# Product brief: six-rotor camera drone with a stabilised camera

## Who and why
Film crews and inspection teams need steady 4K pictures from the air. They want a professional machine that can be repaired on location.

## Targets
- 15 minutes of hover with the camera aboard, with a fifth of the charge left
- Ready to fly at no more than 7 kg
- Full thrust at least twice the flying weight
- Fits a van bay 1.4 m wide and 650 mm high, assembled, at any propeller position
- Camera turns 120° each way, tilts from straight down to 25° up, and stays level through 30° of lean each way, at 60°/s or more
- Nothing of the aircraft in the picture when the camera looks ahead and level
- On flat ground the level camera stands 35 mm clear
- Takes a landing at three times its weight

## Must fit
- Camera: Micro Four Thirds, 95 mm wide, 78 high, 37 deep; 14 mm lens, 68 mm across at its widest and 30 long; 300 g; 1/4-20 tripod thread; 12 V, 5 W. Crews add a filter and hood of 30 g.
- Crews' 22.2 V lithium chargers

## Use and service
- Outdoors, in dry weather
- Battery changed without tools
- A broken arm, or the whole camera unit, comes off with hand tools

## Business
- 200 a year
- A premium product: picture and repair come before price
- We are a small drone workshop with our own machine shop. There is no budget for moulds, and assembly is by hand.

**Design reasoning**

## Thrust, rotor size and battery

The pieces and wiring add up to about 6.5 kg, or 64 N. Twice that is 128 N, so each rotor must give at least 21.3 N. I choose motors and propellers rated at 22 N: 132 N in all, 2.1 times the weight. Hover takes 10.6 N a rotor.

Bigger propellers save power, but the van bay limits them. With 17-inch propellers (432 mm) on a circle of 475 mm radius, neighbouring tips pass 43 mm apart and the span is 2 × (475 + 216) = 1,382 mm, which leaves 9 mm a side in the bay. With 15-inch ones, hover power rises by about 13%.

Six ideal 17-inch rotors need 347 W. With blades, motors and controllers together at about 39%, I count on 885 W. A quarter of an hour is 221 Wh. With a fifth kept back that is 277 Wh, and my 22.2 V, 12 Ah pack holds 266 Wh, which is 4% short. At 15 inches the same pack would last under 13 minutes.

The motor is a bought 4110 outrunner of 370 rpm per volt, which gives 0.026 N m per ampere. Full thrust draws 18 A a motor, or 0.47 N m, within the 0.55 peak but above the rated 0.3, so it is for bursts. Torque goes with thrust, so hover takes about 0.23 N m. At full voltage propellers of this size would draw more than the motor's 22 A, so the speed controllers are set to stop there. Clockwise hubs sit on a hexagon and anticlockwise ones on two flats, so neither fits the wrong motor.

## Arms that come off, not arms that fold

Folding arms would pack smaller, but the open span already fits the bay, and six hinges with latches would be six joints to wear loose. I fix the arms and make them removable.

Each arm is a bought carbon tube, 25 mm outside and 23 inside. Full thrust bends it with 22 N × 280 mm = 6.2 N m at the sleeve's mouth, only 14 MPa. Stiffness decides: a 16 by 14 tube would bend four times as far. The tube stays undrilled. It is bonded 55 mm deep into a turned 6061 sleeve, which is dowelled and screwed between two laser-cut cheeks.

The cheeks stand between two plates 40 mm apart. The root moment becomes a push and a pull of about 180 N in the plates, some 2.5 MPa across the upper plate's screw holes. That depth lets me use phenolic laminate, 3 mm below and 2 mm above. Carbon laminate is stiffer, but it conducts and would shade the aerials under the plates. Phenolic insulates the boards and routes without tooling.

Eight M3 screws free an arm, which then slides outward. Its power plug is reached through a slot in the top plate, and its signal lead unplugs at the flight controller.

## Speed controllers out at the motors

Six controllers in the centre would crowd the stack and send three heavy phase leads down every arm. I put each in a 68 mm pod under its motor, so the arm carries two power wires and a signal lead. A silicone pad passes the heat to an aluminium floor. The pod's mount and floor are milled, and its two half shells are rolled from 0.8 mm 5052 sheet.

Full thrust draws 108 A and a joint speed-up 132 A, against 140 A for the distribution board, 150 A for the battery plug and 180 A for the pack. A short in one arm could draw all of that through its thin wires, so each branch has a 30 A fuse on the distribution board. It passes the 22 A peak and protects the wire. There is only one battery inlet, because unequally charged packs in parallel surge into each other and can catch fire.

## Balance and the hanging load

The camera needs a clear view, so the gimbal hangs 99 mm ahead of centre and the 1.55 kg battery sits 41 mm behind it. Both ride on two 12 mm carbon rails, 114 mm apart. Four slack clamps let the whole gimbal slide off forward, so no other clamp stands in its way. The battery lies on foam between end stops under two straps. It lifts over the rear stop and slides out aft.

## Three axes without gears or slip rings

Gears would bring backlash into the picture, so three hollow-shaft motors of 0.1 N m drive the axes directly. The limited turn needs no slip ring: five looms pass through the 10 mm bores, with a loop above the yaw axis for the twist.

I want 90°/s within 0.1 s, which is 15.7 rad/s²:

- **Yaw:** about 0.8 kg at 60 mm is 0.003 kg m², so 0.05 N m.
- **Roll:** about 0.55 kg at 50 mm needs 0.02 N m.
- **Pitch:** the turning needs under 0.01 N m. An untrimmed hood adds 30 g × 41 mm, or 0.012 N m. Sliding the camera about 4 mm aft cancels it, and its slot allows 5.

The yaw arm is a milled 6061 channel with 2 mm walls. At a 3 g landing it sees about 2.2 N m, or 11 MPa beside the cable hole. Screw heads running in reliefs of the motor cans form the end stops.

Four rubber balls of 3 N/mm carry about 1 kg at 17 Hz, against rotors turning at about 68 Hz in hover. If a ball tears, two posts catch the gimbal after 3 mm.

## Legs and mast

Retracting legs would clear the view all round, but they need two drives and locking joints. From the lens, the skid ends lie 77° off axis, while the 14 mm lens sees 32° to each side. Fixed legs therefore pass the forward view. They reuse the arm's tube and sleeve, with a powder-printed nylon tee at the skid.

The compass suffers from the battery current. A pair's field falls with the square of distance, so raising the compass from 47 to 234 mm above the distribution board cuts it about 25 times. That sets the mast, and the top comes to 580 mm.

## Building it

At 200 a year nothing justifies a mould. Plates are routed, cheeks laser-cut and drilled in jigs, fittings milled or turned, and nylon parts printed from powder. Motors, tubes, radios, camera and pack are bought.

Controllers and branch fuses are soldered on the bench. Arms, legs and rails are built as units and then screwed to the lower plate. The boards follow, then the roof and mast. The gimbal and battery go on last, before the propellers.

## Check against the brief

- **Hover, 15 min:** missed on my tally of the pieces. At 6.5 kg, 266 × 0.8 / 885 gives 14.4 minutes. Fifteen minutes allow 851 W, or 6.5 × (851 / 885)^⅔ = 6.3 kg, so the frame must still lose about 0.2 kg, plus the weight of the battery switch to come. Sleeves, cheeks, pods and plates weigh about 1.5 kg together, and it has to be worked out where they can be thinned and stay strong and stiff enough. A timed hover must confirm it.
- **Mass, 7 kg:** met, at about 6.5 kg.
- **Thrust, twice the weight:** to be measured with the 17-inch propellers. The rated 22 N gives only 2.1 times at 6.5 kg. Full thrust takes about 0.47 N m, within the motor's peak.
- **Bay:** met, 1,382 mm across and 580 high.
- **Camera travel:** met. The controller allows 150° each way in yaw, 35° in roll, and 90° down to 30° up. When the craft leans 30° forward, staying level uses all of the upward travel, and none is left for tilting up.
- **Camera speed, 60°/s:** met on torque, at 90°/s.
- **Clear view ahead:** met in hover and up to about 10° of lean, missed in faster flight. The front propellers reach 445 mm ahead of the lens at 319 mm above it, which is 36° above the axis, and the full frame reaches 25°. So they show once the craft leans more than about 10° forward, or the camera tilts up as far. A filming mode, still to be set up in the flight controller, must hold the lean under 10°, at the cost of speed. For faster flight the miss stays open: the gimbal must hang further forward on longer rails, with the battery moved aft to balance it, or the buyer must agree to the lean limit, and that answer isn't in yet. Turned more than about 40° to the side, it sees a skid.
- **Ground clearance:** met, about 44 mm under the tripod screw with the camera level and the rubber balls sagging under its weight.
- **Landing at three times the weight:** to be drop-tested. At 6.5 kg each leg takes 96 N, and its inner screws pull on the 3 mm plate with about 230 N.
- **Camera and chargers:** met. The cradle takes the tripod thread, and the pack is 22.2 V, though a charger needs a lead with its QS8-S plug.
- **Dry weather:** met, but only dry. Motors and boards are open.
- **Service:** met. The battery needs no tools; an arm or the gimbal needs hex keys. If a short has blown an arm's fuse, the new one must be soldered to the distribution board, so that repair needs an iron too.
- **Cost:** not costed.

I can't accept one more weak spot: the battery plug is the only hard stop. The battery lead needs a 150 A switch on its own radio link, so that nobody reaches under turning propellers. Its place, cooling and supply have to be worked out, and it must be tested against opening in flight.

Not yet in the model that follows, and needed for release: battery switch, lighter frame and, unless the buyer agrees to the lean limit, a gimbal further forward.

design.py (build123d, millimetres) builds the pieces and their assembly, and ends with product, the parts list, where each made piece names the folder of its shop programs. Its other words: bodies: what moves as one, the first standing still; joins: how the copies of a body hold; joints: a tree, each at 0 in the pose drawn; cables: drawn only; order: each copy with the way it comes from, and how far; show: about six seconds of the product at work; yearly: how many are made in a year; spec: the ratings, loads, sizes and flows of such a product; drives: what moves each axis; tools: tool points with their payload; balances: it walks, flies, swims or balances. Part 1 of 3:

FILE: design.py
"""Six-rotor camera drone with a three-axis gimbal. The nose points to -y."""

import math

from build123d import *


# Fasteners. Metric screws in tapped holes take thread lock; every nut has a nylon insert
PITCH = {2: 0.4, 2.5: 0.45, 3: 0.5, 6: 1}
CLEAR = {2: 2.4, 2.5: 2.9, 3: 3.4}
CAP_HEAD = {2: (3.8, 2, 1.5), 2.5: (4.5, 2.5, 2), 3: (5.5, 3, 2.5)}  # ISO 4762: across, high, key
BUTTON_HEAD = {2.5: (4.7, 1.4, 1.5), 3: (5.7, 1.65, 2)}  # ISO 7380
LOCK_NUT = {2.5: (5, 2, 2.75), 3: (5.5, 2.4, 4), 6: (10, 5.2, 7)}  # ISO 10511: across flats, hexagon, overall
TAPPING_D, TAPPING_L, TAPPING_PILOT = 2.2, 6.5, 1.8
LEAD_IN = 0.4

# Rotor circle and arms
ROTORS, ROTOR_R, ARM_Z = 6, 475, 349
TUBE_D, TUBE_WALL = 25, 1
ARM_PAST = 19  # the tube runs this far past the rotor's axis
SLEEVE_R, SLEEVE_D, SLEEVE_L, SLEEVE_BORE = 138, 30, 57, 25.2
SLEEVE_LIP, SLEEVE_NECK, SLEEVE_NECK_L = 2, 28, 31
FLANGE_H, FLANGE_T, FLANGE_CORNER, FLANGE_AT = 34, 6, 1.5, (3, 23)  # two flanges seat on the cheeks; their middles from the sleeve's inner end
ROOT_PITCH, ROOT_THREAD, DOWEL_D, DOWEL_L = 27, 6, 3, 10  # each cheek has two screws on one diagonal and two dowels on the other
DOWEL_SEAT, DOWEL_EYE = 2.98, 3.1  # the m6 dowels are pressed into the sleeve, and set it in the cheeks to 0.2 degrees
COLLAR_SCREW = 49  # the epoxy goes in by this thread, and a set screw holds the tube while it cures
TUBE_BUSH = (7, 4, 1)  # a rubber bush grips the wires at each end of an arm: its eye, shank and flange
ARM_L = ROTOR_R + ARM_PAST - SLEEVE_R - SLEEVE_LIP
CHEEK_T, CHEEK_IN, CHEEK_OUT, CHEEK_SCREWS, CHEEK_THREAD = 5, 131, 168, (136, 152), 7
CHEEK_Y, CHEEK_CUT, CHEEK_WINDOW = (SLEEVE_D + CHEEK_T) / 2, 8, (24, 16)
EAR_W, EAR_TOP, EAR_EYE = 11, 34, (8, 5)

# Centre stack
SHEET_T, LOWER_T, STACK_GAP = 2, 3, 40
LOWER_Z, TOP_Z = ARM_Z - STACK_GAP / 2, ARM_Z + STACK_GAP / 2  # the faces between which the arms lie
PLATE_AF, TAB_R, TAB_W = 250, 156.5, 44
POST_R, POST_PITCH, POST_D = 118, 48, 6
TOP_WINDOW, TOP_SLOT, TOP_EYE = (64, 108, 16, 36), (68, 124, 18), 76  # from, to, half widths; from, to, width
LOWER_WINDOW, LOWER_WINDOW_ANGLES, LOWER_EYE = (76, 106, 14, 24), (30, 90, 270, 330), 40
DECK_W, DECK_POSTS, DECK_RISE, DECK_WINDOW = 84, 72, 5, (20, 18)  # window: size, centre from both axes
DECK_Z = TOP_Z + SHEET_T + DECK_RISE

# Pods
POD_D, POD_LOW, POD_TOP, SHELL_T, SHELL_SEAM, SHELL_ARM_HOLE = 68, 318, 371, 0.8, 0.6, 26
POD_IN, POD_RIM = POD_D - 2 * SHELL_T, 2.5
POD_SCREW_ANGLES = (45, 135, 225, 315)
MOUNT_T, MOUNT_H, MOUNT_SCREW_DROP, MOUNT_HUB, MOUNT_SPOKE, MOUNT_EYE = 4, 9, 6, 34, 9, 10
FLOOR_T, FLOOR_H, FLOOR_SCREW_RISE, FLOOR_BOSS, FLOOR_BOSS_H = 1.2, 8, 4.5, 6.5, 3.4
FLOOR_VENT, FLOOR_VENT_R, FLOOR_VENTS = 5, 26, 6
CLAMP_PITCH, CLAMP_W, CLAMP_T, CLAMP_GAP = 32, 38, 5, 0.4  # saddle and cap close the gap before they can crush the tube
CLAMP_BAND, CLAMP_LUG = 2.5, 8.2  # the cap
CLAMP_H = POD_TOP - MOUNT_T - ARM_Z
ESC_D, BOARD_T, ESC_SCREW_PITCH, ESC_PAD_D, ESC_PAD_EYE = 58, 1.6, 14, 42, 7
ESC_PAD_T = 2.5  # free; the board squeezes it by 12%
ESC_Z = POD_LOW + FLOOR_BOSS_H
ESC_SUPPLY, ESC_SIGNAL = ((25, -4), (25, 4)), (4, -23)  # plus and minus; the signal socket
ESC_PHASES = [(k * 13.2, 22.5) for k in (-1, 0, 1)]
MOTOR_PLUG, MOTOR_PLUG_Z, MOTOR_PLUG_PITCH = (20.5, 8, 11.5), 350, 6.5  # MR60: wide, thick, length of each half

# Rotor motors: 4110 outrunners, four M3 on a 25 circle, M6 propeller stud
MOTOR_D, MOTOR_H, MOTOR_BASE_D, MOTOR_BASE_T, MOTOR_BOLTS = 49, 27, 42, 5, 25
MOTOR_BAND = (7, 17.5)
MOTOR_YOKE = 2  # the steel behind the N42SH magnets
MOTOR_STATOR, MOTOR_STACK, MOTOR_TUBE, MOTOR_TUBE_H = 41, (7.5, 17.5), 14, 20
MOTOR_BEARING = (4, 9, 4)  # bore, outside, width
MOTOR_BEARING_Z = (1.5, MOTOR_TUBE_H - MOTOR_BEARING[2])
STUD_M, STUD_L, PILOT_D, PILOT_H = 6, 22, 8, 8
PILOT_FLATS, PILOT_HEXAGON = 6.5, 7  # two flats drive an anticlockwise propeller and a hexagon a clockwise one, so neither fits the other's motor
WASHER = (6.4, 12, 1.6)

# Propellers: 17 x 5.8 inch
HUB_D, HUB_H, HUB_PLAY, BLADE_EDGE = 17, 10, 0.1, 0.8
BLADE = [  # radius, width in plan, thickness, angle, height of the chord's middle
    (4, 14, 7.5, 4, 2.6), (14, 16, 6.5, 16, 3.8), (30, 22, 5.2, 28, 6.4), (50, 33, 4.2, 24, 7.8), (73, 40, 4, 17.5, 7.8), (102, 40, 3.6, 12.5, 7.8),
    (136, 35, 2.9, 9.5, 8), (170, 27, 2.2, 7.5, 8.3), (195, 19, 1.8, 6.5, 8.6), (208.5, 12.5, 1.4, 6, 8.8), (215.9, 4.5, 1, 6, 9)]
AEROFOIL = ((0, 0), (0.04, 0.42), (0.14, 0.82), (0.32, 1), (0.55, 0.86), (0.8, 0.46), (1, 0))  # from the leading edge: place, fullness
PROPELLER_ANGLES = (-84, -27, 43, 91, -18, 19)

# Legs
FOOT_X, LEG_LEAN, LEG_TOP = 217, 20, 323  # LEG_TOP: the sleeve's end, along the leg from the skid
SKID_D, SKID_L, FOAM_D, FOAM_L, FOAM_FROM = 14, 450, 22, 128, 92
SKID_Z, FOAM_BORE = FOAM_D / 2, 13.5
TEE_WALL, TEE_H, TEE_L, TEE_SEAT, TEE_RIB = 2.5, 42, 44, 12, (6, 4)
TEE_PLAY = 0.3  # for the epoxy
LEG_L = LEG_TOP - SLEEVE_LIP - TEE_SEAT
LEG_CHEEK_SCREWS, LEG_CHEEK_EDGE, LEG_CHEEK_WINDOW = (88, 126), 5, (22, 16)

# Rails, battery
RAIL_D, RAIL_X, RAIL_Z, RAIL_Y = 12, 57, 212, (-241, 149)
UPPER_RAIL_X, UPPER_RAIL_Z, UPPER_RAIL_Y = 50, 282, (-56, 134)
RING_BORE = RAIL_D + 0.15  # the rails are 12 +-0.1, and the pinch screws take up the rest
RING_D, RING_T, RING_SLIT, LUG_W, LUG_H, LUG_SCREW = 18, 6, 2, 11, 16, 12
RING_FOOT_W, RING_FOOT_H, RING_SCREWS, RING_THREAD = 25, 10, 18, 7
HANGER_H = LOWER_Z - LOWER_T - UPPER_RAIL_Z
HANGER_Y, LINK_Y, TRAY_CLAMP_Y = (-20, 70), (-36, 128), (14, 58, 142)
LINK_L = math.hypot(RAIL_X - UPPER_RAIL_X, UPPER_RAIL_Z - RAIL_Z)
LINK_LEAN = math.degrees(math.atan2(RAIL_X - UPPER_RAIL_X, UPPER_RAIL_Z - RAIL_Z))
TRAY_W, TRAY_Y, TRAY_EAR, TRAY_Z = 90, (-76, 149), 14, RAIL_Z + RING_FOOT_H
TRAY_WINDOW, TRAY_WINDOW_Y = (44, 34), (-36, 16, 68, 116)
BATTERY, BATTERY_Y, BATTERY_EDGE, BATTERY_PANEL, PAD_T = (72, 190, 66), 41, 6, (60, 56, 1), 4
BATTERY_Z = TRAY_Z + SHEET_T + PAD_T
STRAP_W, STRAP_T, STRAP_Y = 20, 1.2, (-6, 111)
PACK_STOP, PACK_STOP_SCREWS, PACK_PLAY = (50, 8, 10), 36, 0.5  # a block at each end of the battery
PLUG, ARM_PLUG, ARM_PLUG_R = (26, 13, 18), (16, 8.2, 12), 80  # QS8 and XT60: wide, thick, length of each half
PACK_LEAD_D, TIE, TIE_HOLE, TIE_X, TIE_Y = 6.5, (3.6, 1.2), 4.6, 7.9, 113  # 10 mm2 leads, tied under the lower plate

# Electronics in the stack
PDB_D, PDB_SCREWS, PDB_RISE, PDB_PAD_R, PDB_PAD_PITCH = 100, 45, 8, 43, 8
PDB_INLET = ((6, 6), (-6, 6))  # plus and minus of the battery's plug
PDB_SOCKETS = {"5 V": (0, 43), "camera": (0, -43), "lamps": (11, -43)}
PDB_GIMBAL, VH_PITCH, VH_HOLE = (-12, -42.4), 3.96, 1.7  # pin 1 of the gimbal's JST VH socket
WIRE_HOLE, HEAVY_WIRE_HOLE = 2.15, 5  # for 1.5 and 10 mm2
FUSE, FUSE_R = (10, 3.1, 3.1), 34  # one for each arm, inside its pads
PDB_Z = LOWER_Z + PDB_RISE
FC_DAMPER, FC_DAMPER_PITCH = (11, 5, 7.5, 10, 0.6), (50, 24)  # across, neck, flange, high, wall. At 0.3 N/mm each they carry 45 g at 26 Hz, two fifths of the rotors' speed in hover
FC, FC_PLATE, TAPE_T = (36, 56, 15), (62, 58), 1
FC_PLATE_Z = PDB_Z + BOARD_T + FC_DAMPER[3]
FC_Z = FC_PLATE_Z + SHEET_T + TAPE_T
RADIO, RADIO_R, RADIO_ANGLES = (24, 40, 11), 82, (210, 150)
LAMP, LAMP_R, LAMP_ARMS = (20, 16, 8), 140, (4, 5)

SMA_D, SMA_PITCH, SMA_HOLE, SMA_FLATS, SMA_NUT, SMA_STEM, SMA_BODY, SMA_DEPTH = 6.35, 0.706, 6.5, 8, 2, 11, 7, 5
AERIAL_D, AERIAL_R, VIDEO_AERIAL_AT = 9, 116, (-40, 72)
CONTROL_AERIAL_L, TELEMETRY_AERIAL_L, VIDEO_AERIAL_L = 85, 105, 40  # dipole for 2.4 GHz, helix for 433 MHz, dipole for 5.8 GHz

# Mast and antenna
MAST_D, MAST_BORE, MAST_SOCKET = 4, 4.1, 26
MAST_FOOT, MAST_FOOT_SCREWS = ((24, 4), (12, 14), (8, 32)), 17  # diameter, height of each step
MAST_HEAD, MAST_HEAD_SCREWS, MAST_HEAD_SOCKET = ((22, 2), (8, 13)), 15, 10
MAST_FLAT, MAST_FLAT_L, MAST_FLAT_AT, MAST_FLAT_ANGLE = 0.5, 6, 5, 135  # a set screw on a flat at each end fixes the compass's heading
MAST_FOOT_ANGLES, MAST_HEAD_ANGLES, GNSS_ANGLES = (0, 90, 180, 290), (0, 110, 250), (0, 90, 180)  # uneven, so that each piece fits one way
ANTENNA_Z, ANTENNA_D, ANTENNA_BASE_H, ANTENNA_DOME_H, ANTENNA_WALL, ANTENNA_SCREWS = 565, 52, 8, 7, 1.5, 38
ANTENNA_STEP_D, ANTENNA_STEP_H = 46, 4.5
ANTENNA_BOSS_H, ANTENNA_LEAD_D, ANTENNA_LEAD_ANGLE, GNSS_D, GNSS_SCREWS = 6.2, 3.5, 223, 33, 27
ANTENNA_LEAD_GRIP = 0.3  # base and dome squeeze the lead by this
MAST_Z = DECK_Z + SHEET_T + MAST_FOOT[-1][1] - MAST_SOCKET
MAST_L = ANTENNA_Z - MAST_HEAD[-1][1] + MAST_HEAD_SOCKET - MAST_Z

# Gimbal; x runs along the pitch axis and y backward, from the yaw axis
YAW_Y, YAW_ANGLE, GIMBAL_Z, PITCH_Y = -99, 24, 84.5, -42
GIMBAL_CLAMP_Y, DAMPER_X, DAMPER_Y = 35, 37, 33
DAMPER_D, DAMPER_NECK, DAMPER_FLANGE, DAMPER_H, DAMPER_WALL, DAMPER_TIP = 14, 8, 11, 12, 1.5, 2
CARRIER_Z = RAIL_Z - RING_FOOT_H - SHEET_T
WING_W, WING_Y, WING_EYE = 176, (57, 99), 12
YAW_Z = CARRIER_Z - DAMPER_H - SHEET_T  # the yaw motor's output face
ROLL_Y, PITCH_X = 51, -32.5  # the output faces of the other two; the pitch motor stands off for the camera's plug
GM_D, GM_H, GM_BASE_H, GM_BOLTS, GM_BORE, GM_THREAD, GM_LEAD_R = 40, 23, 7, 20, 10, 4, 14
GM_STATOR, GM_STACK, GM_BEARING, GM_BEARING_Z = 35, (8.5, 16.5), (12, 18, 4), (4.5, 13.5)
CAN_D, CAN_BORE, CAN_FLOOR, CAN_H, CAN_STEP, CAN_PILOT = 44, 41.6, 3, 25, 1.5, 40.1
JOINT_L, CABLE_HOLE, LEAD_HOLE, ACCESS_HOLE = CAN_FLOOR + GM_H, 11.5, 8, 5
BUSH_WALL, BUSH_FLANGE = 0.7, (0.8, 0.6)  # flange: wider than the hole by this a side, and thick
CAP_L, CAP_FLOOR, CAP_EDGE, CAP_SCREWS, YAW_CAP_W = 13.5, 1.5, 1, 34, 21  # CAP_L: behind the can
STOP_R, STOP_RELIEF, STOP_CUTTER = 22.8, 2, 8  # on each axis a screw's head runs in a relief of the can's rim
YAW_RELIEF, ROLL_RELIEF, PITCH_RELIEF = (22, 338), (58, 122), (212, 328)  # they end yaw at 163 and roll at 36.5 each way, and pitch at 32.5 up and 92.5 down
YAW_STOP_ANGLE, PITCH_STOP_ANGLE = 270, 240
DROP_POST, DROP_WASHER, DROP_EYE, DROP_EAR, DROP_Y = (5, 3, 17), (12, 3.2, 1), 9, 16, 35  # two posts pass freely through the damped plate, and catch it 3 lower if a damper tears
LINK_T, LINK_W, LINK_WALL, LINK_END, LINK_BEND, LINK_BOSS, COVER_T = 11, 24, 2, 14, 18, 6, 1
YAW_LINK = (ROLL_Y + JOINT_L + LINK_T / 2, YAW_Z - JOINT_L - LINK_T / 2 - GIMBAL_Z, 28, 36)  # out, down, and the elbow's cut each way
ROLL_LINK = (JOINT_L + LINK_T / 2 - PITCH_X, ROLL_Y - LINK_T / 2 - PITCH_Y, 28, 34)
GC_W, GC_SCREWS, GC_RISE, GC_EYE = 46, 38, 10, 14  # the gimbal controller
CRADLE_T, CRADLE_W, CRADLE_END, CRADLE_CORNER = 2.5, 32, 68, 3
CRADLE_PAD, CRADLE_EYE, CAMERA_TRIM = (36, 32), 6.6, (3, 5)  # the camera slides each way by this, to balance roll and pitch
CAMERA, CAMERA_X, CAMERA_Y, CAMERA_DROP = (95, 37, 78), 27.5, 7.5, 35  # its middle from the roll and pitch axes, and its base under them, at which it balances
LENS_X, LENS_D, LENS_L, LENS_RING_D, LENS_RING_L, LENS_GLASS = -4, 62, 30, 68, 9, 22
BAYONET = ((41, 1.5), (45, 1.5))  # Micro Four Thirds mount: diameter and depth of throat and lugs
TRIPOD_D, TRIPOD_PITCH, TRIPOD_L, TRIPOD_HEAD = 6.35, 1.27, 7, 22  # 1/4-20 UNC
CAMERA_SOCKET, CAMERA_SOCKET_AT, CAMERA_PLUG = (2.8, 6.4, 5), (-5, 64), (14, 11, 7)  # an angled plug in the side that faces the cradle
CAMERA_PLUG_GRIP = 0.05  # the socket's springs give by this
GYRO, GYRO_DROP = (4, 18, 12), 20

BASE = (Align.CENTER, Align.CENTER, Align.MIN)
HANG = (Align.CENTER, Align.CENTER, Align.MAX)
UP, DOWN, SIDES = (0, 0, 1), (0, 0, -1), (1, -1)


def polar(r, angle, across=0):
    """The point at radius r along a direction, and across to its left."""
    c, s = math.cos(math.radians(angle)), math.sin(math.radians(angle))
    return (r * c - across * s, r * s + across * c)


def circle_of(d, count, start=0):
    return [polar(d / 2, start + 360 * k / count) for k in range(count)]


def circle_at(d, angles):
    return [polar(d / 2, angle) for angle in angles]


def square_of(x, y=None):
    return [(i * x / 2, j * (y or x) / 2) for j in SIDES for i in SIDES]


def hole(at, along, d, depth):
    return {"at": list(at), "along": list(along), "d": d, "depth": depth}


def tapped(at, along, m, depth):
    """A thread of that depth, in a hole that is drilled three pitches deeper."""
    return {**hole(at, along, round(m - PITCH[m], 2), depth + 3 * PITCH[m]), "tap": m, "tap_depth": depth}


def through(points, d, top):
    return [hole((x, y, top), DOWN, d, top) for x, y in points]


def drill(holes):
    """Cuts the holes from the piece that is being built."""
    for h in holes:
        with Locations(Plane(tuple(h["at"]), z_dir=tuple(h["along"]))):
            Cylinder(h["d"] / 2, h["depth"], align=BASE, mode=Mode.SUBTRACT)
            if "tap" in h:
                Cylinder(h["tap"] / 2, h["tap_depth"], align=BASE, mode=Mode.SUBTRACT)


def lead_in(at, along, d):
    """Chamfers the mouth of a bore in the piece that is being built."""
    with Locations(Plane(tuple(at), z_dir=tuple(along))):
        Cone(d / 2 + LEAD_IN, d / 2 - LEAD_IN, 2 * LEAD_IN, align=BASE, mode=Mode.SUBTRACT)


def window(start, end, near, far, radius=6):
    with BuildSketch(mode=Mode.PRIVATE) as sketch:
        Polygon((start, -near), (end, -far), (end, far), (start, near), align=None)
        fillet(sketch.vertices(), radius)
    return sketch.sketch


def corners(sketch):
    """The vertices at which a sketch's outline has a kink."""
    found = []
    for v in sketch.vertices():
        ways = [e % (0 if (e @ 0 - Vector(v)).length < 1e-5 else 1) for e in sketch.edges() if min((e @ 0 - Vector(v)).length, (e @ 1 - Vector(v)).length) < 1e-5]
        if len(ways) == 2 and abs(ways[0].dot(ways[1])) < 0.999:
            found.append(v)
    return found



ARM_ANGLES = [360 * k / ROTORS for k in range(ROTORS)]
CHEEK_POINTS = [polar(r, a, s * CHEEK_Y) for a in ARM_ANGLES for s in SIDES for r in CHEEK_SCREWS]
POST_POINTS = [polar(POST_R, a + 30, s * POST_PITCH / 2) for a in ARM_ANGLES for s in SIDES]
LEG_POINTS = [polar(r, a, s * CHEEK_Y) for a in (0, 180) for s in SIDES for r in LEG_CHEEK_SCREWS]
HANGER_POINTS = [(s * UPPER_RAIL_X + i * RING_SCREWS / 2, y) for s in SIDES for y in HANGER_Y for i in SIDES]
AERIAL_POINTS, FC_DAMPER_POINTS = circle_at(2 * AERIAL_R, RADIO_ANGLES), square_of(*FC_DAMPER_PITCH)
LOWER_HOLES = [*through(CHEEK_POINTS + POST_POINTS + LEG_POINTS + HANGER_POINTS + square_of(PDB_SCREWS), CLEAR[3], LOWER_T),
               *through([(s * TIE_X, TIE_Y) for s in SIDES], TIE_HOLE, LOWER_T), *through(AERIAL_POINTS, SMA_HOLE, LOWER_T)]
TOP_HOLES = through(CHEEK_POINTS + POST_POINTS + square_of(DECK_POSTS), CLEAR[3], SHEET_T)
DECK_HOLES = through(square_of(DECK_POSTS), CLEAR[3], SHEET_T) + through(circle_at(MAST_FOOT_SCREWS, MAST_FOOT_ANGLES), CLEAR[2.5], SHEET_T)
FC_PLATE_HOLES = through(FC_DAMPER_POINTS, FC_DAMPER[1], SHEET_T)


def plate_outline():
    with BuildSketch(mode=Mode.PRIVATE) as outline:
        RegularPolygon(PLATE_AF / 2, ROTORS, major_radius=False)
        with PolarLocations(TAB_R / 2, ROTORS):
            Rectangle(TAB_R, TAB_W)
        fillet(outline.vertices(), 4)
    return outline.sketch


def make_lower_plate():
    with BuildPart() as plate:
        with BuildSketch():
            add(plate_outline())
            Circle(LOWER_EYE / 2, mode=Mode.SUBTRACT)
            for angle in LOWER_WINDOW_ANGLES:
                add(window(*LOWER_WINDOW), rotation=angle, mode=Mode.SUBTRACT)
        extrude(amount=LOWER_T)
        drill(LOWER_HOLES)
    return plate.part


def make_top_plate():
    start, end, width = TOP_SLOT
    with BuildPart() as plate:
        with BuildSketch():
            add(plate_outline())
            Circle(TOP_EYE / 2, mode=Mode.SUBTRACT)
            for angle in ARM_ANGLES:
                add(window(*TOP_WINDOW), rotation=angle + 30, mode=Mode.SUBTRACT)
            with PolarLocations((start + end) / 2, ROTORS):
                SlotOverall(end - start, width, mode=Mode.SUBTRACT)
        extrude(amount=SHEET_T)
        drill(TOP_HOLES)
    return plate.part


def make_deck():
    size, centre = DECK_WINDOW
    with BuildPart() as deck:
        with BuildSketch():
            RectangleRounded(DECK_W, DECK_W, 6)
            with Locations(square_of(2 * centre)):
                RectangleRounded(size, size, 5, mode=Mode.SUBTRACT)
        extrude(amount=SHEET_T)
        drill(DECK_HOLES)
    return deck.part


def make_controller_plate():
    with BuildPart() as plate:
        with BuildSketch():
            RectangleRounded(*FC_PLATE, 5)
        extrude(amount=SHEET_T)
        drill(FC_PLATE_HOLES)
    return plate.part


# ---- Arms. All tubes are bought, of rolled carbon, and stay undrilled

ROOT_SCREWS, ROOT_DOWELS = [[(way * s * ROOT_PITCH / 2, z) for s, z in zip(SIDES, FLANGE_AT)] for way in SIDES]  # across and along the sleeve


def reamed(holes):
    return [{**h, "reamed": True} for h in holes]


def root_holes(place):
    """A cheek's holes for the sleeve; place gives the cheek's point for each of the sleeve's."""
    return through([place(*at) for at in ROOT_SCREWS], CLEAR[3], CHEEK_T) + reamed(through([place(*at) for at in ROOT_DOWELS], DOWEL_EYE, CHEEK_T))


def on_arm_cheek(across, along):
    return (SLEEVE_R + along, -across)


ARM_CHEEK_HOLES = root_holes(on_arm_cheek) + [tapped((r, s * STACK_GAP / 2, CHEEK_T / 2), (0, -s, 0), 3, CHEEK_THREAD) for s in SIDES for r in CHEEK_SCREWS]
SLEEVE_HOLES = [
    *[tapped((x, s * SLEEVE_D / 2, z), (0, -s, 0), 3, ROOT_THREAD) for s in SIDES for x, z in ROOT_SCREWS],
    *reamed(hole((x, s * SLEEVE_D / 2, z), (0, -s, 0), DOWEL_SEAT, DOWEL_L - CHEEK_T + 1) for s in SIDES for x, z in ROOT_DOWELS),
    tapped((0, -SLEEVE_D / 2, COLLAR_SCREW), (0, 1, 0), 3, 4)]


def make_arm_cheek():
    """x is the radius on the craft, y the height above the arm's axis."""
    half, ear = STACK_GAP / 2, CHEEK_OUT - EAR_W
    with BuildPart() as cheek:
        with BuildSketch() as side:
            Polygon((CHEEK_IN, -half), (CHEEK_OUT - CHEEK_CUT / 2, -half), (CHEEK_OUT, CHEEK_CUT - half), (CHEEK_OUT, EAR_TOP), (ear, EAR_TOP), (ear, half), (CHEEK_IN, half), align=None)
            fillet(side.vertices().group_by(Axis.Y)[-1], 5)
            fillet([v for v in side.vertices() if v.Y < 0 or v.X == CHEEK_IN], 1.5)
            with Locations((ear + EAR_W / 2, EAR_TOP - 7)):
                SlotOverall(*EAR_EYE, rotation=90, mode=Mode.SUBTRACT)
            with Locations(on_arm_cheek(0, sum(FLANGE_AT) / 2)):
                RectangleRounded(*CHEEK_WINDOW, 4, mode=Mode.SUBTRACT)
        extrude(amount=CHEEK_T)
        drill(ARM_CHEEK_HOLES)
    return cheek.part


def make_root_sleeve():
    with BuildPart() as sleeve:
        Cylinder(SLEEVE_NECK / 2, SLEEVE_NECK_L, align=BASE)
        with Locations((0, 0, SLEEVE_NECK_L)):
            Cylinder(SLEEVE_D / 2, SLEEVE_L - SLEEVE_NECK_L, align=BASE)
        with BuildSketch(*[Plane.XY.offset(z) for z in FLANGE_AT]):
            RectangleRounded(FLANGE_H, SLEEVE_D, FLANGE_CORNER)
        extrude(amount=FLANGE_T / 2, both=True)
        drill([hole((0, 0, 0), UP, TUBE_D - 2 * TUBE_WALL, SLEEVE_L), hole((0, 0, SLEEVE_LIP), UP, SLEEVE_BORE, SLEEVE_L)])
        chamfer(sleeve.edges().group_by(Axis.Z)[-1], 0.5)
        drill(SLEEVE_HOLES)
    return sleeve.part


def tube(d, wall, length, edge=0):
    with BuildPart() as piece:
        with BuildSketch():
            Circle(d / 2)
            Circle(d / 2 - wall, mode=Mode.SUBTRACT)
        extrude(amount=length)
        if edge:
            chamfer(piece.edges().filter_by(GeomType.CIRCLE).group_by(SortBy.RADIUS)[-1], edge)
    return piece.part


def make_arm_tube():
    return tube(TUBE_D, TUBE_WALL, ARM_L)


def make_tube_bush():
    """Its flange lies on z = 0. It is slit, to go over the wires."""
    eye, shank, thick = TUBE_BUSH
    r = TUBE_D / 2 - TUBE_WALL + 0.15
    with BuildPart() as bush:
        Cylinder(TUBE_D / 2, thick, align=BASE)
        Cylinder(r, shank, align=HANG)
        drill([hole((0, 0, 0), DOWN, 2 * r - 3, shank), hole((0, 0, 0), UP, eye, thick)])
        Box(TUBE_D, 0.2, 3 * shank, align=(Align.MIN, Align.CENTER, Align.CENTER), mode=Mode.SUBTRACT)
    return bush.part


# ---- Pods; x points away from the craft's centre


def rim_threads(z):
    return [tapped((*polar(POD_IN / 2, a), z), (*polar(-1, a), 0), 2.5, POD_RIM + 1) for a in POD_SCREW_ANGLES]


MOUNT_HOLES = [  # drawn with the motor's face on z = 0
    *[hole((x, y, -MOUNT_T), UP, CLEAR[3], MOUNT_T) for x, y in circle_of(MOTOR_BOLTS, 4, 45)],
    hole((0, 0, -MOUNT_T), UP, MOUNT_EYE, MOUNT_T),
    *[tapped((x, y, -MOUNT_T), UP, 2.5, MOUNT_T + 1) for x, y in square_of(CLAMP_PITCH)]]
MOUNT_RIM_HOLES = rim_threads(-MOUNT_SCREW_DROP)
ESC_SCREWS = circle_of(ESC_SCREW_PITCH, 2)
FLOOR_HOLES = [*through(circle_of(2 * FLOOR_VENT_R, FLOOR_VENTS), FLOOR_VENT, FLOOR_T), *[tapped((x, y, FLOOR_BOSS_H), DOWN, 2.5, FLOOR_BOSS_H + 1) for x, y in ESC_SCREWS]]
FLOOR_RIM_HOLES = rim_threads(FLOOR_SCREW_RISE)
SHELL_SCREW_Z = (FLOOR_SCREW_RISE, POD_TOP - POD_LOW - MOUNT_SCREW_DROP)


def make_motor_mount():
    with BuildPart() as mount:
        Cylinder(POD_IN / 2, MOUNT_H, align=HANG)
        with Locations((0, 0, -MOUNT_T)):
            Cylinder(POD_IN / 2 - POD_RIM, MOUNT_H, align=HANG, mode=Mode.SUBTRACT)
        with BuildSketch() as windows:  # air for the speed controller, and the way of the motor's leads
            Circle(POD_IN / 2 - POD_RIM - 1)
            Circle(MOUNT_HUB / 2, mode=Mode.SUBTRACT)
            for angle in (45, -45):
                Rectangle(POD_D, MOUNT_SPOKE, rotation=angle, mode=Mode.SUBTRACT)
            fillet(windows.vertices(), 3.5)
        extrude(amount=-MOUNT_T, mode=Mode.SUBTRACT)
        drill(MOUNT_HOLES + MOUNT_RIM_HOLES)
    return mount.part


def make_pod_floor():
    with BuildPart() as floor:
        Cylinder(POD_IN / 2, FLOOR_H, align=BASE)
        with Locations((0, 0, FLOOR_T)):
            Cylinder(POD_IN / 2 - POD_RIM, FLOOR_H, align=BASE, mode=Mode.SUBTRACT)
        with Locations(ESC_SCREWS):
            Cylinder(FLOOR_BOSS / 2, FLOOR_BOSS_H, align=BASE)
        drill(FLOOR_HOLES + FLOOR_RIM_HOLES)
    return floor.part


def pod_shell(side):
    height = POD_TOP - POD_LOW
    with BuildPart() as shell:
        with BuildSketch():
            Circle(POD_D / 2)
            Circle(POD_IN / 2, mode=Mode.SUBTRACT)
            with Locations((0, SHELL_SEAM / 2)):
                Rectangle(2 * POD_D, POD_D, align=(Align.CENTER, Align.MIN), mode=Mode.INTERSECT)
        extrude(amount=height)
        drill([hole((0, 0, ARM_Z - POD_LOW), (-1, 0, 0), SHELL_ARM_HOLE, POD_D)])
        drill([hole((0, 0, z), (*polar(1, a), 0), CLEAR[2.5], POD_D) for a in POD_SCREW_ANGLES[:2] for z in SHELL_SCREW_Z])
        if side < 0:
            mirror(about=Plane.XZ, mode=Mode.REPLACE)
    return shell.part


def make_left_pod_shell():
    return pod_shell(1)


def make_right_pod_shell():
    return pod_shell(-1)


def clamp_holes(height):
    return [hole((s * CLAMP_PITCH / 2, height, CLAMP_T / 2), (0, -1, 0), CLEAR[2.5], height) for s in SIDES]


def make_tube_clamp():
    """The saddle under the motor mount; the tube runs along z through the origin."""
    with BuildPart() as saddle:
        with BuildSketch():
            with Locations((0, CLAMP_GAP / 2)):
                Rectangle(CLAMP_W, CLAMP_H - CLAMP_GAP / 2, align=(Align.CENTER, Align.MIN))
            Circle(TUBE_D / 2, mode=Mode.SUBTRACT)
        extrude(amount=CLAMP_T)
        drill(clamp_holes(CLAMP_H))
    return saddle.part


def make_clamp_cap():
    with BuildPart() as cap:
        with BuildSketch() as side:
            Circle(TUBE_D / 2 + CLAMP_BAND)
            Rectangle(CLAMP_W, 2 * CLAMP_LUG)
            fillet([v for v in corners(side.sketch_local) if abs(v.X) < CLAMP_PITCH / 2], 2.1)
            Circle(TUBE_D / 2, mode=Mode.SUBTRACT)
            split(bisect_by=Plane.ZX.offset(CLAMP_GAP / 2))
        extrude(amount=CLAMP_T)
        drill(clamp_holes(CLAMP_LUG))
    return cap.part


def make_thermal_pad():
    with BuildPart() as pad:
        with BuildSketch():
            Circle(ESC_PAD_D / 2)
            with Locations(ESC_SCREWS):
                Circle(ESC_PAD_EYE / 2, mode=Mode.SUBTRACT)
        extrude(amount=ESC_PAD_T)
    return pad.part


def round_board(d, holes):
    with BuildPart() as board:
        Cylinder(d / 2, BOARD_T, align=BASE)
        for size, points in holes:
            drill(through(points, size, BOARD_T))
    return board.part


def make_speed_controller():
    return round_board(ESC_D, [(2.7, ESC_SCREWS), (WIRE_HOLE, [*ESC_SUPPLY, *ESC_PHASES])])


def make_distribution_board():
    pads = [polar(PDB_PAD_R, a, s * PDB_PAD_PITCH / 2) for a in ARM_ANGLES for s in SIDES]
    gimbal = [(PDB_GIMBAL[0] + k * VH_PITCH, PDB_GIMBAL[1]) for k in (0, 1)]
    return round_board(PDB_D, [(3.2, square_of(PDB_SCREWS)), (FC_DAMPER[1], FC_DAMPER_POINTS), (WIRE_HOLE, pads), (VH_HOLE, gimbal), (HEAVY_WIRE_HOLE, PDB_INLET)])


# ---- Propellers, bought with their motors


def blade(hand):
    """One blade along +x; hand 1 turns anticlockwise from above, so its high edge leads toward +y."""
    with BuildPart() as piece:
        for radius, width, thickness, angle, height in BLADE:
            chord = [(hand * width * (0.5 - s), height + width * (0.5 - s) * math.tan(math.radians(angle)), full * (thickness - BLADE_EDGE)) for s, full in AEROFOIL]
            back = [(y, z + BLADE_EDGE / 2 + 0.85 * t) for y, z, t in chord]
            face = [(y, z - BLADE_EDGE / 2 - 0.15 * t) for y, z, t in chord]
            with BuildSketch(Plane.YZ.offset(radius)):
                with BuildLine():
                    Spline(back)
                    Line(back[-1], face[-1])
                    Spline(face[::-1])
                    Line(face[0], back[0])
                make_face()
        loft()
    return piece.part


def pilot(hand, play=0):
    """The section that takes the motor's torque."""
    with BuildSketch(mode=Mode.PRIVATE) as section:
        if hand > 0:
            Circle((PILOT_D + play) / 2)
            Rectangle(PILOT_FLATS + play, HUB_D, mode=Mode.INTERSECT)
        else:
            RegularPolygon((PILOT_HEXAGON + play) / 2, 6, major_radius=False)
    return section.sketch


def propeller(hand):
    with BuildPart() as piece:
        Cylinder(HUB_D / 2, HUB_H, align=BASE)
        with PolarLocations(0, 2):
            add(blade(hand))
        extrude(pilot(hand, HUB_PLAY), amount=HUB_H, dir=UP, mode=Mode.SUBTRACT)
    return piece.part


def make_ccw_propeller():
    return propeller(1)


def make_cw_propeller():
    return propeller(-1)


# ---- Rotor motor, bought


def make_motor_base():
    bore, outside, width = MOTOR_BEARING
    with BuildPart() as base:
        with BuildSketch():
            Circle(MOTOR_BASE_D / 2)
            with PolarLocations(MOTOR_BASE_D / 2 + 1, 4):
                Circle(7, mode=Mode.SUBTRACT)
        extrude(amount=MOTOR_BASE_T)
        Cylinder(MOTOR_TUBE / 2, MOTOR_TUBE_H, align=BASE)
        drill([hole((0, 0, 0), UP, outside - 1.5, MOTOR_TUBE_H), hole((0, 0, 0), UP, outside, MOTOR_BEARING_Z[0] + width), hole((0, 0, MOTOR_TUBE_H), DOWN, outside, width)])
        drill(through(circle_of(MOTOR_BOLTS, 4, 45), 3, MOTOR_BASE_T))
    return base.part


def stator(d, bore, stack):
    with BuildPart() as piece:
        with BuildSketch(Plane.XY.offset(stack[0])):
            Circle(d / 2)
            Circle(bore / 2, mode=Mode.SUBTRACT)
            with PolarLocations(max(0.3 * d, bore / 2 + 1.5), 12):
                Rectangle(d, 0.045 * d, align=(Align.MIN, Align.CENTER), mode=Mode.SUBTRACT)  # between the twelve wound teeth
        extrude(amount=stack[1] - stack[0])
    return piece.part


def make_motor_stator():
    return stator(MOTOR_STATOR, MOTOR_TUBE, (MOTOR_STACK[0] - 1.5, MOTOR_STACK[1] + 1.5))


def make_motor_bearing():
    bore, outside, width = MOTOR_BEARING
    return tube(outside, (outside - bore) / 2, width)


def make_motor_magnet_ring():
    low, high = MOTOR_BAND
    with BuildPart() as ring:
        with BuildSketch(Plane.XY.offset(low)):
            Circle(MOTOR_D / 2)
            Circle(MOTOR_D / 2 - MOTOR_YOKE, mode=Mode.SUBTRACT)
            with PolarLocations(MOTOR_STATOR / 2 + 1.6, 14):
                Rectangle(2.4, 7)  # magnets
        extrude(amount=high - low)
    return ring.part


def motor_bell(hand):
    rim, top, shaft = MOTOR_BAND[1], MOTOR_H - 1.5, MOTOR_BEARING[0] / 2 - 0.02
    with BuildPart() as bell:
        with BuildSketch(Plane.XZ):
            Polygon((0, 0.3), (shaft + 1, 0.3), (shaft + 1, MOTOR_BEARING_Z[0] - 0.1), (shaft, MOTOR_BEARING_Z[0] - 0.1), (shaft, MOTOR_TUBE_H + 0.1), (shaft + 1, MOTOR_TUBE_H + 0.1),
                    (shaft + 3, top - 2.5), (MOTOR_D / 2 - 2, top - 2.5), (MOTOR_D / 2 - 2, rim), (MOTOR_D / 2, rim), (MOTOR_D / 2, top - 2.5), (MOTOR_D / 2 - 3, top),
                    (WASHER[1] / 2, top), (WASHER[1] / 2, MOTOR_H), (STUD_M / 2, MOTOR_H), (STUD_M / 2, MOTOR_H + STUD_L - 0.6), (STUD_M / 2 - 0.6, MOTOR_H + STUD_L), (0, MOTOR_H + STUD_L), align=None)
        revolve(axis=Axis.Z)
        with BuildSketch(Plane.XY.offset(MOTOR_H)):
            add(pilot(hand))
        extrude(amount=PILOT_H)
        with BuildSketch(Plane.XY.offset(top)):
            for angle in range(30, 360, 60):
                add(window(11, 20, 2.8, 6.5, 2), rotation=angle)
        extrude(amount=-4, mode=Mode.SUBTRACT)
        drill([hole((*polar(MOTOR_D / 2, a), rim + 3), (*polar(-1, a), 0), 3, 3) for a in range(0, 360, 60)])
    return bell.part


def make_ccw_motor_bell():
    return motor_bell(1)


def make_cw_motor_bell():
    return motor_bell(-1)


# ---- Legs


def on_leg_cheek(across, along):
    """A point of the leg's sleeve, as radius on the craft and height from the lower plate."""
    x, z = polar(LEG_TOP - along, 90 + LEG_LEAN, across)
    return (FOOT_X + x, SKID_Z + z - LOWER_Z + LOWER_T)


LEG_CHEEK_HOLES = root_holes(on_leg_cheek) + [tapped((r, 0, CHEEK_T / 2), (0, -1, 0), 3, CHEEK_THREAD) for r in LEG_CHEEK_SCREWS]


def make_leg_cheek():
    inner, outer = LEG_CHEEK_SCREWS[0] - LEG_CHEEK_EDGE, LEG_CHEEK_SCREWS[1] + LEG_CHEEK_EDGE
    low = [on_leg_cheek(s * (ROOT_PITCH / 2 + LEG_CHEEK_EDGE), FLANGE_AT[1] + LEG_CHEEK_EDGE) for s in SIDES]
    with BuildPart() as cheek:
        with BuildSketch() as side:
            Polygon((inner, 0), (inner, -11), *low, (outer, -11), (outer, 0), align=None)
            fillet([v for v in side.vertices() if v.Y < 0], 4)
            with Locations(on_leg_cheek(0, sum(FLANGE_AT) / 2 - 1)):
                RectangleRounded(*LEG_CHEEK_WINDOW, 4, rotation=90 + LEG_LEAN, mode=Mode.SUBTRACT)
        extrude(amount=CHEEK_T)
        drill(LEG_CHEEK_HOLES)
    return cheek.part


def make_leg_tube():
    return tube(TUBE_D, TUBE_WALL, LEG_L)


def make_skid_tube():
    return tube(SKID_D, TUBE_WALL, SKID_L, LEAD_IN)


def make_skid_sleeve():
    return tube(FOAM_D, (FOAM_D - FOAM_BORE) / 2, FOAM_L)


def make_skid_tee():
    """The skid runs along x and the leg along y; the rib faces outward."""
    socket, (wide, high) = TUBE_D / 2 + TEE_WALL, TEE_RIB
    with BuildPart() as tee:
        with BuildSketch():
            Polygon((0, 0), (SKID_D / 2 + 1, 0), (socket, TEE_SEAT - 2), (socket, TEE_H), (0, TEE_H), align=None)
        revolve(axis=Axis.Y)
        Cylinder(SKID_D / 2 + TEE_WALL, TEE_L, rotation=(0, 90, 0))
        with BuildSketch(Plane.YZ):
            Polygon((-2, 0), (TEE_H, 0), (TEE_H, socket + high), (TEE_SEAT - 2, socket + high), (-2, SKID_D / 2 + 1), align=None)
        extrude(amount=wide / 2, both=True)
        bores = [hole((0, TEE_H, 0), (0, -1, 0), TUBE_D + TEE_PLAY, TEE_H - TEE_SEAT), *[hole((s * TEE_L / 2, 0, 0), (-s, 0, 0), SKID_D + TEE_PLAY, TEE_L) for s in SIDES]]
        drill(bores[:2])
        for bore in bores:
            lead_in(bore["at"], bore["along"], bore["d"])
    return tee.part


# ---- Rails and battery tray


def pinch_holes(y, side=1):
    """Clearance in one jaw, thread in the other."""
    jaw = (LUG_W - RING_SLIT) / 2
    return [hole((side * LUG_W / 2, y, RING_T / 2), (-side, 0, 0), CLEAR[3], jaw + 1), tapped((-side * LUG_W / 2, y, RING_T / 2), (side, 0, 0), 3, jaw + 1)]


def ring_holes(height):
    return pinch_holes(LUG_SCREW) + [tapped((s * RING_SCREWS / 2, -height, RING_T / 2), (0, 1, 0), 3, RING_THREAD) for s in SIDES]


LINK_SCREWS = (LUG_SCREW + 2, LINK_L - LUG_SCREW - 2)
LINK_HOLES = [h for y in LINK_SCREWS for h in pinch_holes(y)]
TRAY_SCREWS = [(s * RAIL_X + i * RING_SCREWS / 2, y) for s in SIDES for y in TRAY_CLAMP_Y for i in SIDES]
PACK_STOP_Y = [BATTERY_Y + s * (BATTERY[1] / 2 + PACK_PLAY + PACK_STOP[1] / 2) for s in SIDES]
PACK_STOP_POINTS = [(s * PACK_STOP_SCREWS / 2, y) for y in PACK_STOP_Y for s in SIDES]
TRAY_HOLES = through(TRAY_SCREWS, CLEAR[3], SHEET_T) + through(PACK_STOP_POINTS, CLEAR[2], SHEET_T)


def ring_mouths(y=0):
    lead_in((0, y, 0), UP, RING_BORE)
    lead_in((0, y, RING_T), DOWN, RING_BORE)


def ring_clamp(height):
    """A slit ring round the origin, on a foot that lies height below it."""
    with BuildPart() as clamp:
        with BuildSketch() as side:
            Circle(RING_D / 2)
            Rectangle(LUG_W, LUG_H, align=(Align.CENTER, Align.MIN))
            with Locations((0, -height)):
                Rectangle(RING_FOOT_W, RING_FOOT_H + 0.5, align=(Align.CENTER, Align.MIN))
                if height > RING_FOOT_H:
                    Rectangle(LUG_W, height, align=(Align.CENTER, Align.MIN))
            fillet([v for v in corners(side.sketch_local) if 0.6 - height < v.Y < LUG_H and abs(v.X) < RING_D / 2], 2.1)
            Circle(RING_BORE / 2, mode=Mode.SUBTRACT)
            Rectangle(RING_SLIT, LUG_H, align=(Align.CENTER, Align.MIN), mode=Mode.SUBTRACT)
        extrude(amount=RING_T)
        drill(ring_holes(height))
        ring_mouths()
    return clamp.part


def make_rail_clamp():
    return ring_clamp(RING_FOOT_H)


def make_rail_hanger():
    return ring_clamp(HANGER_H)


def make_drop_link():
    """Two rings on one slit; a screw beside each draws it shut."""
    with BuildPart() as link:
        with BuildSketch() as side:
            with Locations((0, 0), (0, LINK_L)):
                Circle(RING_D / 2)
            Rectangle(LUG_W, LINK_L, align=(Align.CENTER, Align.MIN))
            fillet(corners(side.sketch_local), 4)
            with Locations((0, 0), (0, LINK_L)):
                Circle(RING_BORE / 2, mode=Mode.SUBTRACT)
            Rectangle(RING_SLIT, LINK_L, align=(Align.CENTER, Align.MIN), mode=Mode.SUBTRACT)
        extrude(amount=RING_T)
        drill(LINK_HOLES)
        ring_mouths()
        ring_mouths(LINK_L)
    return link.part


def make_upper_rail():
    return tube(RAIL_D, TUBE_WALL, UPPER_RAIL_Y[1] - UPPER_RAIL_Y[0], LEAD_IN)


def make_payload_rail():
    return tube(RAIL_D, TUBE_WALL, RAIL_Y[1] - RAIL_Y[0], LEAD_IN)


def make_battery_tray():
    with BuildPart() as tray:
        with BuildSketch() as outline:
            with Locations((0, sum(TRAY_Y) / 2)):
                Rectangle(TRAY_W, TRAY_Y[1] - TRAY_Y[0])
            with Locations([(0, y) for y in TRAY_CLAMP_Y]):
                Rectangle(2 * RAIL_X + RING_FOOT_W + 3, TRAY_EAR)
            fillet(corners(outline.sketch_local), 3)
            with Locations([(0, y) for y in TRAY_WINDOW_Y]):
                RectangleRounded(*TRAY_WINDOW, 6, mode=Mode.SUBTRACT)
        extrude(amount=SHEET_T)
        drill(TRAY_HOLES)
    return tray.part


def make_battery_stop():
    with BuildPart() as stop:
        Box(*PACK_STOP, align=BASE)
        chamfer(stop.edges().group_by(Axis.Z)[-1], 1.5)
        drill([hole((s * PACK_STOP_SCREWS / 2, 0, 0), UP, TAPPING_PILOT, TAPPING_L) for s in SIDES])
    return stop.part


def make_battery_pad():
    with BuildPart() as pad:
        with BuildSketch():
            RectangleRounded(BATTERY[0] - 2, BATTERY[1] - 6, 5)
        extrude(amount=PAD_T)
    return pad.part


def battery_panel():
    with BuildSketch(Plane((0, -BATTERY[1] / 2, BATTERY[2] / 2), x_dir=(1, 0, 0), z_dir=(0, 1, 0)), mode=Mode.PRIVATE) as panel:
        RectangleRounded(*BATTERY_PANEL[:2], 14)
    return panel.sketch


def make_battery():
    with BuildPart() as pack:
        Box(*BATTERY, align=BASE)
        fillet(pack.edges().filter_by(Axis.Y), BATTERY_EDGE)
        fillet(pack.faces().filter_by(Axis.Y).edges(), 3)
        extrude(battery_panel(), amount=BATTERY_PANEL[2] + 0.5, mode=Mode.SUBTRACT)
    return pack.part


def make_battery_end_board():
    with BuildPart() as board:
        extrude(battery_panel().moved(Pos(0, 0.5, 0)), amount=BATTERY_PANEL[2])
    return board.part


def make_battery_strap():
    """Round the tray's underside, on z = 0, and the battery's top."""
    top = SHEET_T + PAD_T + BATTERY[2]
    with BuildPart() as strap:
        with BuildSketch(Plane.XZ) as loop:
            Polygon(*[(s * x, z) for s in SIDES for x, z in ((TRAY_W / 2, 0), (TRAY_W / 2, SHEET_T), (BATTERY[0] / 2 - 0.7, top))[::s]], align=None)
            fillet(loop.vertices().group_by(Axis.Y)[-1], BATTERY_EDGE)
            inside = loop.sketch_local
            offset(amount=STRAP_T)
            add(inside, mode=Mode.SUBTRACT)
        extrude(amount=STRAP_W / 2, both=True)
    return strap.part


def make_plug(size, mated):
    """Half of a keyed pair, from its mating face along z, or both halves. On two poles, minus lies at the key."""
    wide, thick, long = size
    with BuildPart() as plug:
        with BuildSketch() as section:
            Rectangle(wide, thick)
            chamfer(section.vertices().group_by(Axis.X)[0], 0.3 * thick)  # the key
        extrude(amount=long, both=mated)
        with Locations([(0.05 * wide, s * thick / 2, long / 2) for s in SIDES]):
            Box(wide / 2, 0.12 * thick, long / 2, mode=Mode.SUBTRACT)  # finger grip
    return plug.part


def make_lead_tie():
    """Through the lower plate, whose top is z = 0, and round the two battery leads; without its head"""
    wide, thick = TIE
    with BuildPart() as tie:
        with BuildSketch(Plane.XZ) as loop:
            Rectangle(2 * TIE_X - thick, LOWER_T + PACK_LEAD_D, align=(Align.CENTER, Align.MAX))
            fillet(loop.vertices().group_by(Axis.Y)[0], PACK_LEAD_D / 2)
            fillet(loop.vertices().group_by(Axis.Y)[-1], 0.5)
            inside = loop.sketch_local
            offset(amount=thick)
            add(inside, mode=Mode.SUBTRACT)
        extrude(amount=wide / 2, both=True)
    return tie.part


# ---- Mast and antenna

MAST_FOOT_POINTS, MAST_HEAD_POINTS, GNSS_POINTS = circle_at(MAST_FOOT_SCREWS, MAST_FOOT_ANGLES), circle_at(MAST_HEAD_SCREWS, MAST_HEAD_ANGLES), circle_at(GNSS_SCREWS, GNSS_ANGLES)


def set_hole(d, z, angle, m):
    """Through the socket's wall, toward the mast's flat."""
    return {**tapped((*polar(d / 2, angle), z), (*polar(-1, angle), 0), m, d / 2 - 1), "depth": d / 2}


MAST_FOOT_HOLES = [*[tapped((x, y, 0), UP, 2.5, MAST_FOOT[0][1] + 1) for x, y in MAST_FOOT_POINTS], set_hole(MAST_FOOT[1][0], MAST_FOOT[-1][1] - MAST_SOCKET + MAST_FLAT_AT, MAST_FLAT_ANGLE, 3)]
MAST_HEAD_HOLES = [*[hole((x, y, 0), UP, CLEAR[2], MAST_HEAD[0][1]) for x, y in MAST_HEAD_POINTS], set_hole(MAST_HEAD[1][0], MAST_HEAD[-1][1] - MAST_HEAD_SOCKET + MAST_FLAT_AT, -MAST_FLAT_ANGLE, 2.5)]
DOME_SCREWS = circle_of(ANTENNA_SCREWS, 3, ANTENNA_LEAD_ANGLE + 60)


def mast_socket(steps, depth, holes):
    with BuildPart() as socket:
        for d, height in steps:
            Cylinder(d / 2, height, align=BASE)
        chamfer(socket.edges().group_by(Axis.Z)[-1], 0.5)
        drill([hole((0, 0, steps[-1][1]), DOWN, MAST_BORE, depth), *holes])
        chamfer(socket.edges().group_by(Axis.Z)[-1].sort_by(SortBy.RADIUS)[0], LEAD_IN)
    return socket.part


def make_mast_foot():
    return mast_socket(MAST_FOOT, MAST_SOCKET, MAST_FOOT_HOLES)


def make_mast_head():
    return mast_socket(MAST_HEAD, MAST_HEAD_SOCKET, MAST_HEAD_HOLES)


def make_mast():
    with BuildPart() as mast:
        Cylinder(MAST_D / 2, MAST_L, align=BASE)
        with Locations([(MAST_D / 2, 0, z) for z in (MAST_FLAT_AT, MAST_L - MAST_FLAT_AT)]):
            Box(2 * MAST_FLAT, MAST_D, MAST_FLAT_L, mode=Mode.SUBTRACT)
    return mast.part


def lead_hole():
    """Half in the base and half in the dome."""
    return hole((*polar(GNSS_D / 2 + 2, ANTENNA_LEAD_ANGLE), ANTENNA_BASE_H), (*polar(1, ANTENNA_LEAD_ANGLE), 0), ANTENNA_LEAD_D - ANTENNA_LEAD_GRIP, ANTENNA_D / 2)

def make_antenna_base():
    r, step, wall = ANTENNA_D / 2, ANTENNA_STEP_D / 2, ANTENNA_WALL
    with BuildPart() as base:
        with BuildSketch(Plane.XZ):
            Polygon((0, 0), (step, 0), (step, ANTENNA_STEP_H), (r, ANTENNA_STEP_H), (r, ANTENNA_BASE_H), (r - wall, ANTENNA_BASE_H), (r - wall, ANTENNA_STEP_H + wall),
                    (step - wall, ANTENNA_STEP_H + wall), (step - wall, wall), (0, wall), align=None)
        revolve(axis=Axis.Z)
        with Locations(MAST_HEAD_POINTS + GNSS_POINTS):
            Cylinder(2.8, ANTENNA_BOSS_H, align=BASE)
        drill([hole((x, y, 0), UP, TAPPING_PILOT, ANTENNA_BOSS_H) for x, y in MAST_HEAD_POINTS + GNSS_POINTS])
        drill([*through(DOME_SCREWS, CLEAR[2], wall), lead_hole()])
    return base.part


def make_antenna_dome():
    """Drawn in the base's coordinates."""
    r, wall, rim, top = ANTENNA_D / 2, ANTENNA_WALL, ANTENNA_BASE_H, ANTENNA_BASE_H + ANTENNA_DOME_H
    with BuildPart() as dome:
        with BuildSketch(Plane.XZ):
            with BuildLine():
                EllipticalCenterArc((0, rim), r, ANTENNA_DOME_H, start_angle=0, arc_size=90)
                EllipticalCenterArc((0, rim), r - wall, ANTENNA_DOME_H - wall, start_angle=0, arc_size=90)
                Line((r - wall, rim), (r, rim))
                Line((0, top - wall), (0, top))
            make_face()
        revolve(axis=Axis.Z)
        with Locations([(x, y, wall) for x, y in DOME_SCREWS]):
            Cylinder(2.3, rim + 4 - wall, align=BASE)
        drill([*[hole((x, y, wall), UP, TAPPING_PILOT, TAPPING_L) for x, y in DOME_SCREWS], lead_hole()])
    return dome.part


def make_gnss_receiver():
    with BuildPart() as module:
        Cylinder(GNSS_D / 2, BOARD_T, align=BASE)
        Box(20, 20, BOARD_T + 4, align=BASE)  # ceramic patch
        drill(through(GNSS_POINTS, CLEAR[2], BOARD_T))
    return module.part


# ---- Gimbal

GM_POINTS = circle_of(GM_BOLTS, 4, 45)
YAW_STOP, PITCH_STOP = circle_at(2 * STOP_R, (YAW_STOP_ANGLE, PITCH_STOP_ANGLE))
DAMPER_POINTS = square_of(2 * DAMPER_X, 2 * DAMPER_Y)
DROP_POINTS = [(0, s * DROP_Y) for s in SIDES]
CARRIER_POINTS = [(s * RAIL_X + i * RING_SCREWS / 2, j * GIMBAL_CLAMP_Y) for j in (-1, 1) for s in SIDES for i in SIDES]
CARRIER_HOLES = through(CARRIER_POINTS + DROP_POINTS, CLEAR[3], SHEET_T) + through([VIDEO_AERIAL_AT], SMA_HOLE, SHEET_T)
DAMPED_HOLES = through([*GM_POINTS, *square_of(GC_SCREWS), YAW_STOP], CLEAR[2.5], SHEET_T)
CRADLE_HOLES = [tapped((PITCH_X, *PITCH_STOP), (1, 0, 0), 2.5, CRADLE_T + 1)]
CAP_POINTS = circle_of(CAP_SCREWS, 2, 90)
CAN_HOLES = [  # x points along the arm that carries it
    *[hole((x, y, 0), UP, CLEAR[2.5], CAN_FLOOR) for x, y in GM_POINTS],
    hole((GM_LEAD_R, 0, 0), UP, LEAD_HOLE, CAN_FLOOR),
    *[tapped((x, y, 0), UP, 2.5, CAN_FLOOR + 0.9) for x, y in CAP_POINTS]]
CAP_HOLES = [hole((x, y, 0), UP, CLEAR[2.5], CAP_FLOOR) for x, y in CAP_POINTS]


def make_gimbal_carrier():
    """The upper damper plate; its wing carries the video transmitter and its aerial."""
    wing, reach = sum(WING_Y) / 2, 2 * RAIL_X + RING_FOOT_W + 3
    with BuildPart() as plate:
        with BuildSketch() as outline:
            with Locations((0, (wing - GIMBAL_CLAMP_Y) / 2)):
                Rectangle(2 * DAMPER_X + 12, wing + GIMBAL_CLAMP_Y)
            with Locations([(0, s * (GIMBAL_CLAMP_Y - 2)) for s in SIDES]):
                Rectangle(reach, 18)
            with Locations((0, wing)):
                Rectangle(WING_W, WING_Y[1] - WING_Y[0])
            fillet(corners(outline.sketch_local), 3)
            RectangleRounded(GC_W + 8, GC_W + 8, 8, mode=Mode.SUBTRACT)
            with Locations(DAMPER_POINTS):
                Circle(DAMPER_NECK / 2, mode=Mode.SUBTRACT)
            with Locations([(s * (WING_W / 2 - WING_EYE), wing + 6) for s in SIDES]):
                Circle(WING_EYE / 2, mode=Mode.SUBTRACT)
        extrude(amount=SHEET_T)
        drill(CARRIER_HOLES)
    return plate.part


def make_damped_plate():
    with BuildPart() as plate:
        with BuildSketch() as outline:
            Rectangle(GC_W + 4, GC_W + 4)
            for s in SIDES:
                SlotCenterToCenter(2 * math.hypot(DAMPER_X, DAMPER_Y), DAMPER_D + 3, rotation=s * math.degrees(math.atan2(DAMPER_Y, DAMPER_X)))
            SlotCenterToCenter(2 * DROP_Y, DROP_EAR, rotation=90)
            fillet(corners(outline.sketch_local), 3)
            Circle(CABLE_HOLE / 2, mode=Mode.SUBTRACT)
            with Locations(DROP_POINTS):
                Circle(DROP_EYE / 2, mode=Mode.SUBTRACT)
            with Locations(DAMPER_POINTS):
                Circle(DAMPER_NECK / 2, mode=Mode.SUBTRACT)
        extrude(amount=SHEET_T)
        drill(DAMPED_HOLES)
    return plate.part


def damper(d, neck, flange, high, wall, under=SHEET_T):
    """A hollow ball from the top of a plate, on z = 0, to the plate above; its necks are pulled through both."""
    n, f, low, top = neck / 2, flange / 2, -under, high + SHEET_T
    with BuildPart() as ball:
        with BuildSketch(Plane.XZ):
            with BuildLine():
                Polyline((f, 0), (n, 0), (n, low), (f, low), (n, low - DAMPER_TIP), (n / 2, low - DAMPER_TIP), (n / 2, wall), (f - wall, wall))
                ThreePointArc((f - wall, wall), (d / 2 - wall, high / 2), (f - wall, high - wall))
                Polyline((f - wall, high - wall), (n / 2, high - wall), (n / 2, top + DAMPER_TIP), (n, top + DAMPER_TIP), (f, top), (n, top), (n, high), (f, high))
                ThreePointArc((f, high), (d / 2, high / 2), (f, 0))
            make_face()
        revolve(axis=Axis.Z)
    return ball.part


def make_damper_ball():
    return damper(DAMPER_D, DAMPER_NECK, DAMPER_FLANGE, DAMPER_H, DAMPER_WALL)


def make_controller_damper():
    return damper(*FC_DAMPER, BOARD_T)


def link_path(link, end):
    """The middle line of a gimbal arm, from end before its first axis to end past its second."""
    out, down, cut_x, cut_y = link
    return [(-end, 0), (out - cut_x, 0), (out, -cut_y), (out, -down - end)]


def link_bosses(link):
    """The cover's two screws: one by the first axis, one in the elbow."""
    out, down, cut_x, cut_y = link
    off = LINK_T / 2 + 0.7
    x, y = polar(off, math.degrees(math.atan2(cut_x, cut_y)))
    return [(min(18, out - cut_x - 15), -off), (out - cut_x / 2 - x, -cut_y / 2 - y)]


def link_band(link, width, end):
    with BuildSketch(mode=Mode.PRIVATE) as band:
        with BuildLine():
            FilletPolyline(link_path(link, end), radius=LINK_BEND)
        trace(line_width=width)
    return band.sketch


def link_outline(link):
    with BuildSketch(mode=Mode.PRIVATE) as outline:
        add(link_band(link, LINK_T, LINK_END))
        with Locations(link_bosses(link)):
            Circle(LINK_BOSS / 2)
        fillet(corners(outline.sketch_local), 3.1)
    return outline.sketch
